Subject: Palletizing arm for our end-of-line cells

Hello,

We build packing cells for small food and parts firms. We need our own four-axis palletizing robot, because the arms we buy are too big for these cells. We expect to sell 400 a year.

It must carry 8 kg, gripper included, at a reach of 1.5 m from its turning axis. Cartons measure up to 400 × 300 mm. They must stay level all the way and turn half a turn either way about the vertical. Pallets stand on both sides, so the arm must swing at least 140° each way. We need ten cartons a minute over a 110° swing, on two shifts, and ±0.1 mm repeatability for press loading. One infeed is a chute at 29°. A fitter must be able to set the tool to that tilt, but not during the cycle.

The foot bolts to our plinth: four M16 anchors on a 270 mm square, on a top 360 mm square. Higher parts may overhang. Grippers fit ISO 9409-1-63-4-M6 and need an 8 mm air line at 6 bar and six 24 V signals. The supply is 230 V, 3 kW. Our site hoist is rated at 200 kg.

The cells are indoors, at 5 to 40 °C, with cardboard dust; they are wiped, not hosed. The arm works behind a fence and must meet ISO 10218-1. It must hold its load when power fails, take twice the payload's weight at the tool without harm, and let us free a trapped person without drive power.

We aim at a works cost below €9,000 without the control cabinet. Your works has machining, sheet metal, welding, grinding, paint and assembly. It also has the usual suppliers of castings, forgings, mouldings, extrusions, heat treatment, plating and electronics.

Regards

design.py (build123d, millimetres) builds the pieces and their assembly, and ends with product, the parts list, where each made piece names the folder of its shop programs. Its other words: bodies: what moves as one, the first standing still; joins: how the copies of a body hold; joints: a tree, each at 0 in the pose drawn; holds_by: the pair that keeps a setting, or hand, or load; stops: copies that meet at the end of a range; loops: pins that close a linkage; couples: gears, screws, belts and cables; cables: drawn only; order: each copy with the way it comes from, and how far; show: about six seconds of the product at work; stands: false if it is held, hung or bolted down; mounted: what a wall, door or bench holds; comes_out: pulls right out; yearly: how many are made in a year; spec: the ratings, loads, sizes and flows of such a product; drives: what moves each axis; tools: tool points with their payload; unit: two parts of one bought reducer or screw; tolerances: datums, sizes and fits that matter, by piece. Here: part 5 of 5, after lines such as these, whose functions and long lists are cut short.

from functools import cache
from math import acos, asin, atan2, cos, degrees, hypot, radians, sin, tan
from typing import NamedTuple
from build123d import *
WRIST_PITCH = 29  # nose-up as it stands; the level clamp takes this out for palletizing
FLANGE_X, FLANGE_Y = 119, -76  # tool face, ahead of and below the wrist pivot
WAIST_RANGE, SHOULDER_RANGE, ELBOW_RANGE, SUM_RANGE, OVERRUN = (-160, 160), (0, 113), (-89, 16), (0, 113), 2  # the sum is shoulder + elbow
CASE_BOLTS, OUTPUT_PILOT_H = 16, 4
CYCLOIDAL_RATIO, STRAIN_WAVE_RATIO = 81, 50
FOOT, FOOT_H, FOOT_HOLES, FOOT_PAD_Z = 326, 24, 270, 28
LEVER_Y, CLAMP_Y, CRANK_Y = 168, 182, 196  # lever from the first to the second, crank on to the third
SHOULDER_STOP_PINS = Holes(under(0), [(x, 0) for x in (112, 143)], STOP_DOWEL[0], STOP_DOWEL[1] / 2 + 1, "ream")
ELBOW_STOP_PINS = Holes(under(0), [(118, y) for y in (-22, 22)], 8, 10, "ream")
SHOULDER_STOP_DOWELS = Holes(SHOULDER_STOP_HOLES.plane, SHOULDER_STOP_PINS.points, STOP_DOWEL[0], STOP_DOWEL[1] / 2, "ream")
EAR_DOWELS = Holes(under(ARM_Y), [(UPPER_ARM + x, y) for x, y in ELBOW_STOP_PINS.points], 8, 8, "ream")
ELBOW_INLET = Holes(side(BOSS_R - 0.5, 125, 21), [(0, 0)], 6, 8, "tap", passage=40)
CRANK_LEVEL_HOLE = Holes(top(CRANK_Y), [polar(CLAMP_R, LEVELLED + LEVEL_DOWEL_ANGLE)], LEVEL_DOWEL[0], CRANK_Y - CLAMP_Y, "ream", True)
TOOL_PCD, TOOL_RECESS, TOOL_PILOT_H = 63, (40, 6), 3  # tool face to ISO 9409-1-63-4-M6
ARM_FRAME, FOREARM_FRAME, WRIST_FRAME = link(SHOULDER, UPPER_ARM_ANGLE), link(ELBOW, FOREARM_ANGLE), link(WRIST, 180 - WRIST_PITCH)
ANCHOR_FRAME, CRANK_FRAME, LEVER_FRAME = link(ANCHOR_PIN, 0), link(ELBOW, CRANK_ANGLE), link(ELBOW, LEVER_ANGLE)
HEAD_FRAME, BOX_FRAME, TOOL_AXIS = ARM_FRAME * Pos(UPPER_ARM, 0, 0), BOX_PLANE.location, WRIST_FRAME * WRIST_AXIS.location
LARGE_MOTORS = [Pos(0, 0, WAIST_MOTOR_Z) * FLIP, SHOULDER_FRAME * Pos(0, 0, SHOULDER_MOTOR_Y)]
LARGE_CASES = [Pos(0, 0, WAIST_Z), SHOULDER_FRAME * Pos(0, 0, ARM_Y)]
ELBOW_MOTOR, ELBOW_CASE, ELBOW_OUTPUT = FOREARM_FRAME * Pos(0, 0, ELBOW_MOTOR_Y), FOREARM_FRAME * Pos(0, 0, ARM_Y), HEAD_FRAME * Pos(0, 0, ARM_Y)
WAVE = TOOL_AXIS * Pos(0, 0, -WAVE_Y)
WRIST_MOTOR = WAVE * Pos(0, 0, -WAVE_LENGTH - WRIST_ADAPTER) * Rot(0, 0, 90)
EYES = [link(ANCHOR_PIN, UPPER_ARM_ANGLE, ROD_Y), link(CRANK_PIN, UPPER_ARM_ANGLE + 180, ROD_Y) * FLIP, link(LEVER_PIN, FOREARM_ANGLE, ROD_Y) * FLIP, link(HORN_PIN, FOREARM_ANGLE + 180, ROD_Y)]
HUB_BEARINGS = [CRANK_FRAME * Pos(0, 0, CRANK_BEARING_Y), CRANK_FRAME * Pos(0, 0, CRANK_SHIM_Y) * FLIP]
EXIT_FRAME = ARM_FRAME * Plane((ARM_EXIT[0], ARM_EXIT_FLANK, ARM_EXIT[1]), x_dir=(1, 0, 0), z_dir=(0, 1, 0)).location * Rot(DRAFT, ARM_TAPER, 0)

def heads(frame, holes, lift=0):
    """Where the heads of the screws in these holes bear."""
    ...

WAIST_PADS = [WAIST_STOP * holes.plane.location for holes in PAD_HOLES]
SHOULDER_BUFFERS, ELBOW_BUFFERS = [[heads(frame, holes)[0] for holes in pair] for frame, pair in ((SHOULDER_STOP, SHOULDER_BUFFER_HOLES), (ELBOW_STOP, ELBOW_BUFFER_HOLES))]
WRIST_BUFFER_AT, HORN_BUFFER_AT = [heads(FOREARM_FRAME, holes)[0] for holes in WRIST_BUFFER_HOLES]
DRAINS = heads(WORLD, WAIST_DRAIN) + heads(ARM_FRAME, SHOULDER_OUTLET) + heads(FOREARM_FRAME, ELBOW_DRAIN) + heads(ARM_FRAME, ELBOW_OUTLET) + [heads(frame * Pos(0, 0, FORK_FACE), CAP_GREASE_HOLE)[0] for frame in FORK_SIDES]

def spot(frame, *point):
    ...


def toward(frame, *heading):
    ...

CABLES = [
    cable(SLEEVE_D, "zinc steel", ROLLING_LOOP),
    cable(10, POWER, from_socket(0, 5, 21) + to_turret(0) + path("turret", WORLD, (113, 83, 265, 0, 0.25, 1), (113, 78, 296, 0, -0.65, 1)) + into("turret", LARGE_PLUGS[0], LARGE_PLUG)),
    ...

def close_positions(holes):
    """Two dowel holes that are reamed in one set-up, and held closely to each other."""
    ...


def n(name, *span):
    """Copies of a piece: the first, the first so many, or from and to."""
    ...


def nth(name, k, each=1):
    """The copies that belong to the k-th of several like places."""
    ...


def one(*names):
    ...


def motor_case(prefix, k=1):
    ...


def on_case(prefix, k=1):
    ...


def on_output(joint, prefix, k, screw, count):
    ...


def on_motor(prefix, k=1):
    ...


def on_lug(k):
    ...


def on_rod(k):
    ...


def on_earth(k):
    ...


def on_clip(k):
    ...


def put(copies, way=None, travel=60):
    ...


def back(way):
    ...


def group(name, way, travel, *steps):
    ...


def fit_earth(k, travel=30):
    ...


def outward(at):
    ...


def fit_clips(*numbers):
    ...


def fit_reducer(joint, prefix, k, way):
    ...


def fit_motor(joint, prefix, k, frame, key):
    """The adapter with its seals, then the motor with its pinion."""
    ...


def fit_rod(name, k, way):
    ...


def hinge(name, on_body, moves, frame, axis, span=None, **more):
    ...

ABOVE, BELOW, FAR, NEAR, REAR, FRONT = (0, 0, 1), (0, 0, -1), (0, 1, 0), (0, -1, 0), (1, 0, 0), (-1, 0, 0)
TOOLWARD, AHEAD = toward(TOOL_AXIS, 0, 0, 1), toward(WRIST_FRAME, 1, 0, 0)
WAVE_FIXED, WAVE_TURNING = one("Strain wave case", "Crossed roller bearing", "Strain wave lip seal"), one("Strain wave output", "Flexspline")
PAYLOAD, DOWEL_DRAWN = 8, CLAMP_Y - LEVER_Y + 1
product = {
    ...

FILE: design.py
    "bodies": {
        "base": ["Base-1", *on_case("Main", 1)],
        "turret": [*one("Turret", "Trunk grommet", "Rod anchor", "Shoulder stop", "Turret clip", "Turret clip screw"), *on_clip(1), *on_earth(3), *on_output("waist", "Main", 1, "Main output screw", 8), *on_motor("Main", 1), *on_case("Main", 2), *on_motor("Main", 2), *on_lug(1),
                   *n("Anchor dowel", 2), *n("Anchor screw", 4), *n("Shoulder buffer", 2), *n("Stop screw", 2), *n("Stop dowel", 2), *n("Grease nipple", 2), "Hatch cover-1", *n("Hatch screw", 2)],
        "upper arm": [*one("Upper arm", "Shoulder cover", "Grommet", "Blind grommet", "Arm edge guard", "Elbow stop", "Pressure ring", "Stub shaft", "Bearing nut"), "Drain plug-2", "Drain plug-4",
                      *n("Elbow buffer", 2), *n("Elbow stop screw", 2), *n("Elbow stop dowel", 2), *n("Crank spacer", 2),
                      *on_output("shoulder", "Main", 2, "Shoulder output screw", 8), *on_output("elbow", "Elbow", 1, "Elbow output screw", 6), *n("Window cover", 2), *n("Cover screw", 12), *n("Crank bearing inner ring", 2), *on_clip(2), *on_clip(3), *on_clip(4), *on_earth(4)],
        "forearm": [*one("Forearm", "Zero ring", "Pivot shaft", "Pivot set screw", "Forearm edge guard", "Wrist buffer", "Horn buffer"), *n("Ring dowel", 2), *on_case("Elbow"), *on_motor("Elbow"), *on_clip(5), *on_clip(6), *on_earth(5),
                    *n("Seal sleeve", 2), *n("Pivot bearing inner ring", 2), "Drain plug-3", "Grease nipple-3"],
        "wrist": [*one("Wrist cradle", "Wrist nose", "Tool bracket", "Tool signal socket"), *WAVE_FIXED, *on_motor("Wrist"), *on_lug(4), *n("Pivot seal", 2), *n("Pivot bearing outer ring", 2),
                  *one("Pivot cap", "Clip cap", "Wrist clip screw"), "Harness clip-7", *n("Drain plug", 5, 6),
                  *n("Pivot cap screw", 8), *n("Nose screw", 6), *n("Strain wave screw", 8), *n("Bracket screw", 2), *n("Panel nut", 2, 3), *n("Pivot shim", 2), *on_earth(6), "Air union-2"],
        "flange": [*one("Tool flange", "Flange dowel"), *WAVE_TURNING, *n("Flange screw", 6)],
        "crank": [*one("Bell crank", "Crank seal", "Crank shim", "Crank cap"), *n("Crank bearing outer ring", 2), *n("Crank cap screw", 4), *on_lug(2)],
        "level lever": ["Level lever-1", *n("Clamp washer", 2), *n("Clamp screw", 2), *on_lug(3)],
        "level dowel": ["Level dowel-1"],
        "lower rod": ["Lower rod-1", *on_rod(1)],
        "upper rod": ["Upper rod-1", *on_rod(2)],
        "waist rotor": one("Main motor rotor", "Pinion key", "Waist pinion", "Main pinion sealing ring", "Main pinion screw"),
        "shoulder rotor": ["Main motor rotor-2", "Pinion key-2", "Shoulder pinion-1", "Main pinion sealing ring-2", "Main pinion screw-2"],
        "elbow rotor": [*one("Elbow motor rotor", "Elbow pinion", "Elbow pinion sealing ring", "Elbow pinion screw"), "Pinion key-3"],
        "wrist rotor": one("Wrist motor rotor", "Generator key", "Wave generator", "Generator screw"),
    },
    "joins": [[a, b, "press"] for a, b in (
        ("Crank seal-1", "Bell crank-1"), ("Elbow input seal-1", "Elbow motor adapter-1"), ("Wrist input seal-1", "Wrist motor adapter-1"),
        *zip(n("Main input seal", 2), n("Main motor adapter", 2)), *[(seal_copy, "Wrist cradle-1") for seal_copy in n("Pivot seal", 2)], *zip(n("Main output dowel", 2), n("Main reducer carrier", 2)),
        one("Elbow output dowel", "Elbow reducer carrier"), one("Flange dowel", "Tool flange"), *[(dowel, "Turret-1") for dowel in n("Anchor dowel", 2) + n("Stop dowel", 2)], one("Battery plug", "Battery holder"),
        *[(dowel, f"{casting}-1") for name, casting in (("Zero block dowel", "Base"), ("Elbow stop dowel", "Upper arm"), ("Ring dowel", "Forearm")) for dowel in n(name, 2)])]
             + [["Loop guard-1", "Base-1", "rests"], *[[pad, plate, "glue"] for pad, plate in zip(n("Waist buffer", 2), n("Waist buffer plate", 2))]],  # the pads come bonded to their plates
    # Shoulder and elbow limit each other: the controller keeps shoulder + elbow between 0 and 113 degrees, so that neither parallelogram comes within 30 degrees of lying flat.
    # Each range is given at one place of the other joint
    "joints": [
        hinge("waist", "base", "turret", LARGE_CASES[0], ABOVE, list(WAIST_RANGE)),
        hinge("shoulder", "turret", "upper arm", LARGE_CASES[1], NEAR, list(SHOULDER_RANGE), after={"level": WRIST_PITCH}),
        hinge("elbow", "upper arm", "forearm", ELBOW_CASE, NEAR, list(ELBOW_RANGE), after={"level": WRIST_PITCH, "shoulder": 90}),
        hinge("flange", "wrist", "flange", WAVE, TOOLWARD, [-360, 360]),
        hinge("wrist pivot", "forearm", "wrist", WRIST_FRAME, NEAR),
        hinge("crank pivot", "upper arm", "crank", HUB_BEARINGS[0], NEAR),
        # Crank and lever work as one link: the dowel carries the torque, and the two screws are set to 60 N m. A fitter draws the dowel only to change the flange's pitch.
        {"name": "level dowel", "type": "slide", "on": "crank", "moves": "level dowel", "at": spot(CRANK_FRAME, *CRANK_LEVEL_HOLE.points[0], CRANK_Y), "axis": list(FAR), "range": [0, DOWEL_DRAWN], "comes_out": True,
         "holds_by": ["Level dowel-1", "Bell crank-1"]},
        hinge("level", "crank", "level lever", LEVER_FRAME * Pos(0, 0, LEVER_Y), NEAR, [0, WRIST_PITCH], holds_by=["Bell crank-1", "Level lever-1"], after={"level dowel": DOWEL_DRAWN}),
        hinge("lower rod pin", "turret", "lower rod", EYES[0], NEAR),
        hinge("upper rod pin", "level lever", "upper rod", EYES[2], NEAR),
        hinge("waist rotor", "turret", "waist rotor", LARGE_MOTORS[0], ABOVE),
        hinge("shoulder rotor", "turret", "shoulder rotor", LARGE_MOTORS[1], NEAR),
        hinge("elbow rotor", "forearm", "elbow rotor", ELBOW_MOTOR, NEAR),
        hinge("wrist rotor", "wrist", "wrist rotor", WRIST_MOTOR, TOOLWARD),
    ],
    "loops": [{"between": ["lower rod", "crank"], "at": spot(EYES[1], 0, 0, 0), "axis": list(NEAR)}, {"between": ["upper rod", "wrist"], "at": spot(EYES[3], 0, 0, 0), "axis": list(NEAR)}],
    "stops": [{"joint": "level", "at": at, "between": ["Clamp screw-1", "Bell crank-1"]} for at in (0, WRIST_PITCH)],
    "couples": [
        {"follows": "waist rotor", "drive": "waist", "ratio": CYCLOIDAL_RATIO - 1, "between": ["Waist pinion-1", "Main reducer crank-1"], "unit": True},
        {"follows": "shoulder rotor", "drive": "shoulder", "ratio": CYCLOIDAL_RATIO, "between": ["Shoulder pinion-1", "Main reducer crank-3"], "unit": True},
        {"follows": "elbow rotor", "drive": "elbow", "ratio": -CYCLOIDAL_RATIO, "between": ["Elbow pinion-1", "Elbow reducer crank-1"], "unit": True},
        {"follows": "wrist rotor", "drive": "flange", "ratio": -STRAIN_WAVE_RATIO, "between": ["Wave generator-1", "Flexspline-1"], "unit": True},
    ],
    "drives": [
        {"joint": "waist", "by": one("Main motor stator", "Main motor rotor"), "rated": 400, "peak": 1000, "speed": 220, "brake": True},
        {"joint": "shoulder", "by": ["Main motor stator-2", "Main motor rotor-2"], "rated": 400, "peak": 1000, "speed": 222, "brake": True},
        {"joint": "elbow", "by": one("Elbow motor stator", "Elbow motor rotor"), "rated": 155, "peak": 410, "speed": 273, "brake": True},
        {"joint": "flange", "by": one("Wrist motor stator", "Wrist motor rotor"), "rated": 25, "peak": 55, "speed": 412, "brake": True},
    ],
    "tools": [{"on": "Tool flange-1", "at": spot(TOOL_AXIS, 0, 0, -FLANGE_Y), "payload_kg": PAYLOAD}],
    # Supply, all from the controller's cabinet, which holds the four servo drives, the stop circuit, a 24 V battery for the release buttons, and relays that short the motor windings while drive power is off:
    #   230 V three-phase from each drive, by the power socket. Waist and shoulder: 11 A (33 A peak) on its six 40 A pins and 40 A motor plugs, in 10 mm cables of 4 x 1.5 + 2 x 0.5 mm2 in thin-wall ETFE.
    #     Elbow 4.5 A (14 A, 20 A plug) and flange 2.8 A (8 A, 8 A plug): on six of its sixteen 16 A pins, in 8 mm cables of 4 x 0.75 + 2 x 0.34 mm2.
    #   24 V DC, 3 A, and the four brake lines, on six more pins, to the brake board. Each brake (0.8, 0.8, 0.5 and 0.3 A) is lifted by its drive's brake output or by its release button, through the pair in its motor's cable,
    #     which shares its crimps at the socket with the board's lead. A diode and a 33 V suppressor in series clamp each coil, so that its current dies in 26 ms.
    #   5 V, 0.15 A and RS-485 from each drive, by the encoder socket, to its encoder (6 mm shielded cables). 3.6 V from the battery pack, over the brake board, keeps the turn counts.
    #   24 V DC, 2 A and six tool signals, by the encoder socket, to the tool signal socket; air at 6 bar from union to union.
    #   Earth runs from the power socket in each motor cable, and in a 2.5 mm2 wire from link to link: plate, base, turret, upper arm, forearm and wrist.
    #   The robot works inside a fence. Its gate, and the stop buttons on the cabinet and the pendant, take torque off all drives and drop the brakes.
    # The harness goes in as a finished loom, plugs first, from the box outward; its clamps open, and its grommets and edge strips go on afterwards.
    "cables": CABLES,
    "order": [
        put("Base-1"), put("Drain plug-1", FAR, 20), put("Trunk clip-1", ABOVE, 180), put("Trunk clip screw-1", ABOVE, 180), *fit_earth(2, 180),
        put(n("Zero block dowel", 2), ABOVE, 50), put("Zero block-1", ABOVE, 40), put(n("Zero block screw", 2), ABOVE),
        put("Connector box-1", REAR, 20), put(n("Box screw", 4), REAR, 80), put("Brake board-1", REAR), put(n("Board screw", 4), REAR), put("Box gasket-1", REAR, 20), put(n("Spacer ring", 6), REAR, 20),
        *fit_reducer("waist", "Main", 1, ABOVE), put(nth("Main case screw", 1, CASE_BOLTS), ABOVE, 100), put("Loop guard-1", ABOVE, 80),
        *group("waist stop", ABOVE, 110, put("Waist stop-1"), *[put(copies, outward(at), 50) for k, at in enumerate(WAIST_PADS, 1) for copies in ([f"Waist buffer-{k}", f"Waist buffer plate-{k}"], f"Waist buffer screw-{k}")]),
        put("Stop set screw-1", FAR),
        *group("turret", ABOVE, 60, put("Turret-1"), put("Trunk grommet-1", ABOVE, 30), put("Turret clip-1", BELOW, 40), put("Turret clip screw-1", ABOVE, 110)),
        put(n("Main output screw", 8), ABOVE, 160), *fit_earth(3, 110),
        put("Hatch cover-1", ABOVE, 80), put(n("Hatch screw", 2), ABOVE, 80), put("Harness clip-1", ABOVE, 40), put("Harness clip screw-1", NEAR, 30),
        *fit_motor("waist", "Main", 1, LARGE_MOTORS[0], 1),
        put(n("Anchor dowel", 2), ABOVE, 110), put("Rod anchor-1", ABOVE, 110), put(n("Anchor screw", 4), ABOVE, 110),
        *fit_reducer("shoulder", "Main", 2, FAR), put(nth("Main case screw", 2, CASE_BOLTS), FAR, 100),
        put(n("Stop dowel", 2), FAR, 30), *group("shoulder stop", FAR, 40, put("Shoulder stop-1"), *[put(f"Shoulder buffer-{k}", outward(at), 20) for k, at in enumerate(SHOULDER_BUFFERS, 1)]), put(n("Stop screw", 2), FAR),
        *fit_motor("shoulder", "Main", 2, LARGE_MOTORS[1], 2),
        *group("upper arm", FAR, 60, put("Upper arm-1"), *[put(f"Drain plug-{k}", outward(DRAINS[k - 1]), 20) for k in (2, 4)]), put("Pressure ring-1", FAR, 70), put(n("Shoulder output screw", 8), FAR, 110),
        put(n("Elbow stop dowel", 2), NEAR, 20), *group("elbow stop", NEAR, 30, put("Elbow stop-1"), *[put(f"Elbow buffer-{k}", outward(at), 20) for k, at in enumerate(ELBOW_BUFFERS, 1)]), put(n("Elbow stop screw", 2), NEAR, 70),
        put("Arm edge guard-1", toward(EXIT_FRAME, 0, 0, 1), 20), *fit_clips(2, 3, 4), *fit_earth(4),
        *group("harness cover", FAR, 20, put("Window cover-2"), put("Grommet-1", FAR, 20)), *group("blind cover", FAR, 20, put("Window cover-1"), put("Blind grommet-1", FAR, 20)), put("Shoulder cover-1", FAR, 20), put(n("Cover screw", 12), FAR, 30),
        *group("forearm", NEAR, 60, put("Forearm-1"), put("Forearm edge guard-1", FAR, 20), *fit_clips(5, 6), *fit_earth(5),
               put("Drain plug-3", outward(DRAINS[2]), 20), put("Grease nipple-3", outward(heads(FOREARM_FRAME, ELBOW_INLET)[0]), 20), put("Wrist buffer-1", outward(WRIST_BUFFER_AT), 20),
               put("Horn buffer-1", outward(HORN_BUFFER_AT), 20), put(n("Ring dowel", 2), FAR, 20),
               *fit_reducer("elbow", "Elbow", 1, FAR), put("Zero ring-1", FAR, 40), put(n("Elbow case screw", CASE_BOLTS), FAR), *fit_motor("elbow", "Elbow", 1, ELBOW_MOTOR, 3)),
        put("Stub shaft-1", FAR, 80), put(n("Elbow output screw", 6), FAR, 130),
        *group("crank", FAR, 80, put("Bell crank-1"), put("Crank seal-1", NEAR, 20), put("Level lever-1", NEAR, 70), put("Level dowel-1", FAR, 40), put(n("Clamp washer", 2), FAR, 20), put(n("Clamp screw", 2), FAR, 40)),
        put(one("Crank bearing outer ring", "Crank bearing inner ring"), FAR, 70), put("Crank spacer-1", FAR), put(["Crank bearing outer ring-2", "Crank bearing inner ring-2"], FAR),
        put("Crank shim-1", FAR, 30), put("Crank spacer-2", FAR, 30), put("Bearing nut-1", FAR, 30), put("Crank cap-1", FAR, 30), put(n("Crank cap screw", 4), FAR, 30),
        *group("wrist", AHEAD, 100, put("Wrist cradle-1"),
               *group("flange drive", TOOLWARD, 180, put("Wrist nose-1"), put(WAVE_FIXED + WAVE_TURNING, back(TOOLWARD)),
                      *group("wrist motor", back(TOOLWARD), 50, put("Wrist motor adapter-1"), put("Wrist input seal-1", back(TOOLWARD), 20), put("Wrist adapter O-ring-1", TOOLWARD, 20),
                             put(motor_case("Wrist") + one("Wrist motor rotor"), back(TOOLWARD), 40), put(n("Wrist motor screw", 4), back(TOOLWARD), 140), put("Generator key-1", FAR, 40),
                             put("Wave generator-1", TOOLWARD, 30), put("Generator screw-1", TOOLWARD, 30)),
                      put(n("Strain wave screw", 8), back(TOOLWARD), 160)),
               put(n("Nose screw", 6), TOOLWARD, 40), *group("tool flange", TOOLWARD, 20, put("Tool flange-1"), put("Flange dowel-1", back(TOOLWARD), 20)),
               put(n("Flange screw", 6), TOOLWARD, 40), put(n("Wrist motor plug", 2), FAR, 40),
               *fit_earth(6), put("Tool bracket-1", FAR, 20), put(n("Bracket screw", 2), FAR), put(["Tool signal socket-1", "Air union-2"], AHEAD, 30), put(n("Panel nut", 2, 3), back(AHEAD), 30)),
        put("Pivot shaft-1", NEAR, 140), put("Pivot set screw-1", toward(FOREARM_FRAME, 0, 1, 0), 40),
        *[step for k, way, cap in ((1, FAR, "Clip cap-1"), (2, NEAR, "Pivot cap-1"))
          for step in (put(f"Seal sleeve-{k}", way, 40), put(f"Pivot seal-{k}", way, 40), put([f"Pivot bearing outer ring-{k}", f"Pivot bearing inner ring-{k}"], way, 30),
                       put(f"Pivot shim-{k}", way, 20), put(cap, way, 20), put(nth("Pivot cap screw", k, 4), way, 30), put(f"Drain plug-{4 + k}", outward(DRAINS[3 + k]), 20))],
        put("Harness clip-7", FAR, 30), put("Wrist clip screw-1", FAR, 40),
        *fit_rod("Lower rod", 1, toward(ARM_FRAME, 0, 1, 0)), *fit_rod("Upper rod", 2, toward(FOREARM_FRAME, 0, 1, 0)),
        *group("connector plate", REAR, 50, put("Connector plate-1"), put(one("Power socket", "Encoder socket", "Air union") + n("Brake release button", 4), REAR, 40), put(n("Socket screw", 8), REAR, 40),
               put(n("Button nut", 4) + one("Panel nut"), FRONT, 40), *fit_earth(1)),
        put(n("Plate screw", 6), REAR, 30), put("Battery gasket-1", REAR, 20), put(n("Spacer ring", 7, 10), REAR, 20),
        *group("battery", REAR, 30, put(["Battery holder-1", *n("Battery cell", 2)]), put("Battery cover-1", REAR, 20), put(n("Holder screw", 2), REAR, 20), put("Battery plug-1", FRONT, 20)), put(n("Battery cover screw", 4), REAR, 20),
    ],
    "show": [{"move": dict(zip(("level dowel", "level", "waist", "shoulder", "elbow", "flange"), pose)), "seconds": seconds} for *pose, seconds in (
        (DOWEL_DRAWN, 0, 0, 0, 0, 0, 0.2), (DOWEL_DRAWN, WRIST_PITCH, 0, 0, 0, 0, 0.4),
        *[(0, WRIST_PITCH, *step) for step in ((0, 0, 0, 0, 0.2), (0, 85, -15, 0, 1.3), (0, 45, -25, 0, 0.8), (110, 45, -25, 200, 1.2), (110, 100, -45, 200, 1), (0, 35, -10, 0, 1.4))])],
    # Both dowels of a stop block take the blow, so neither stands in a slot.
    "tolerances": {"Turret": close_positions(SHOULDER_STOP_DOWELS), "Shoulder stop": close_positions(SHOULDER_STOP_PINS), "Upper arm": close_positions(EAR_DOWELS), "Elbow stop": close_positions(ELBOW_STOP_PINS)},
    "stands": False,
    "mounted": ["Base-1"],
    "spec": {"grams": 150000, "volts": 230, "watts": 3000, "mates": [["Tool flange-1", f"PCD {TOOL_PCD}"], ["Base-1", f"holes {FOOT_HOLES}"]], "loads": [{"on": "Tool flange-1", "newtons": 2 * PAYLOAD * 9.81, "way": list(BELOW)}]},
}
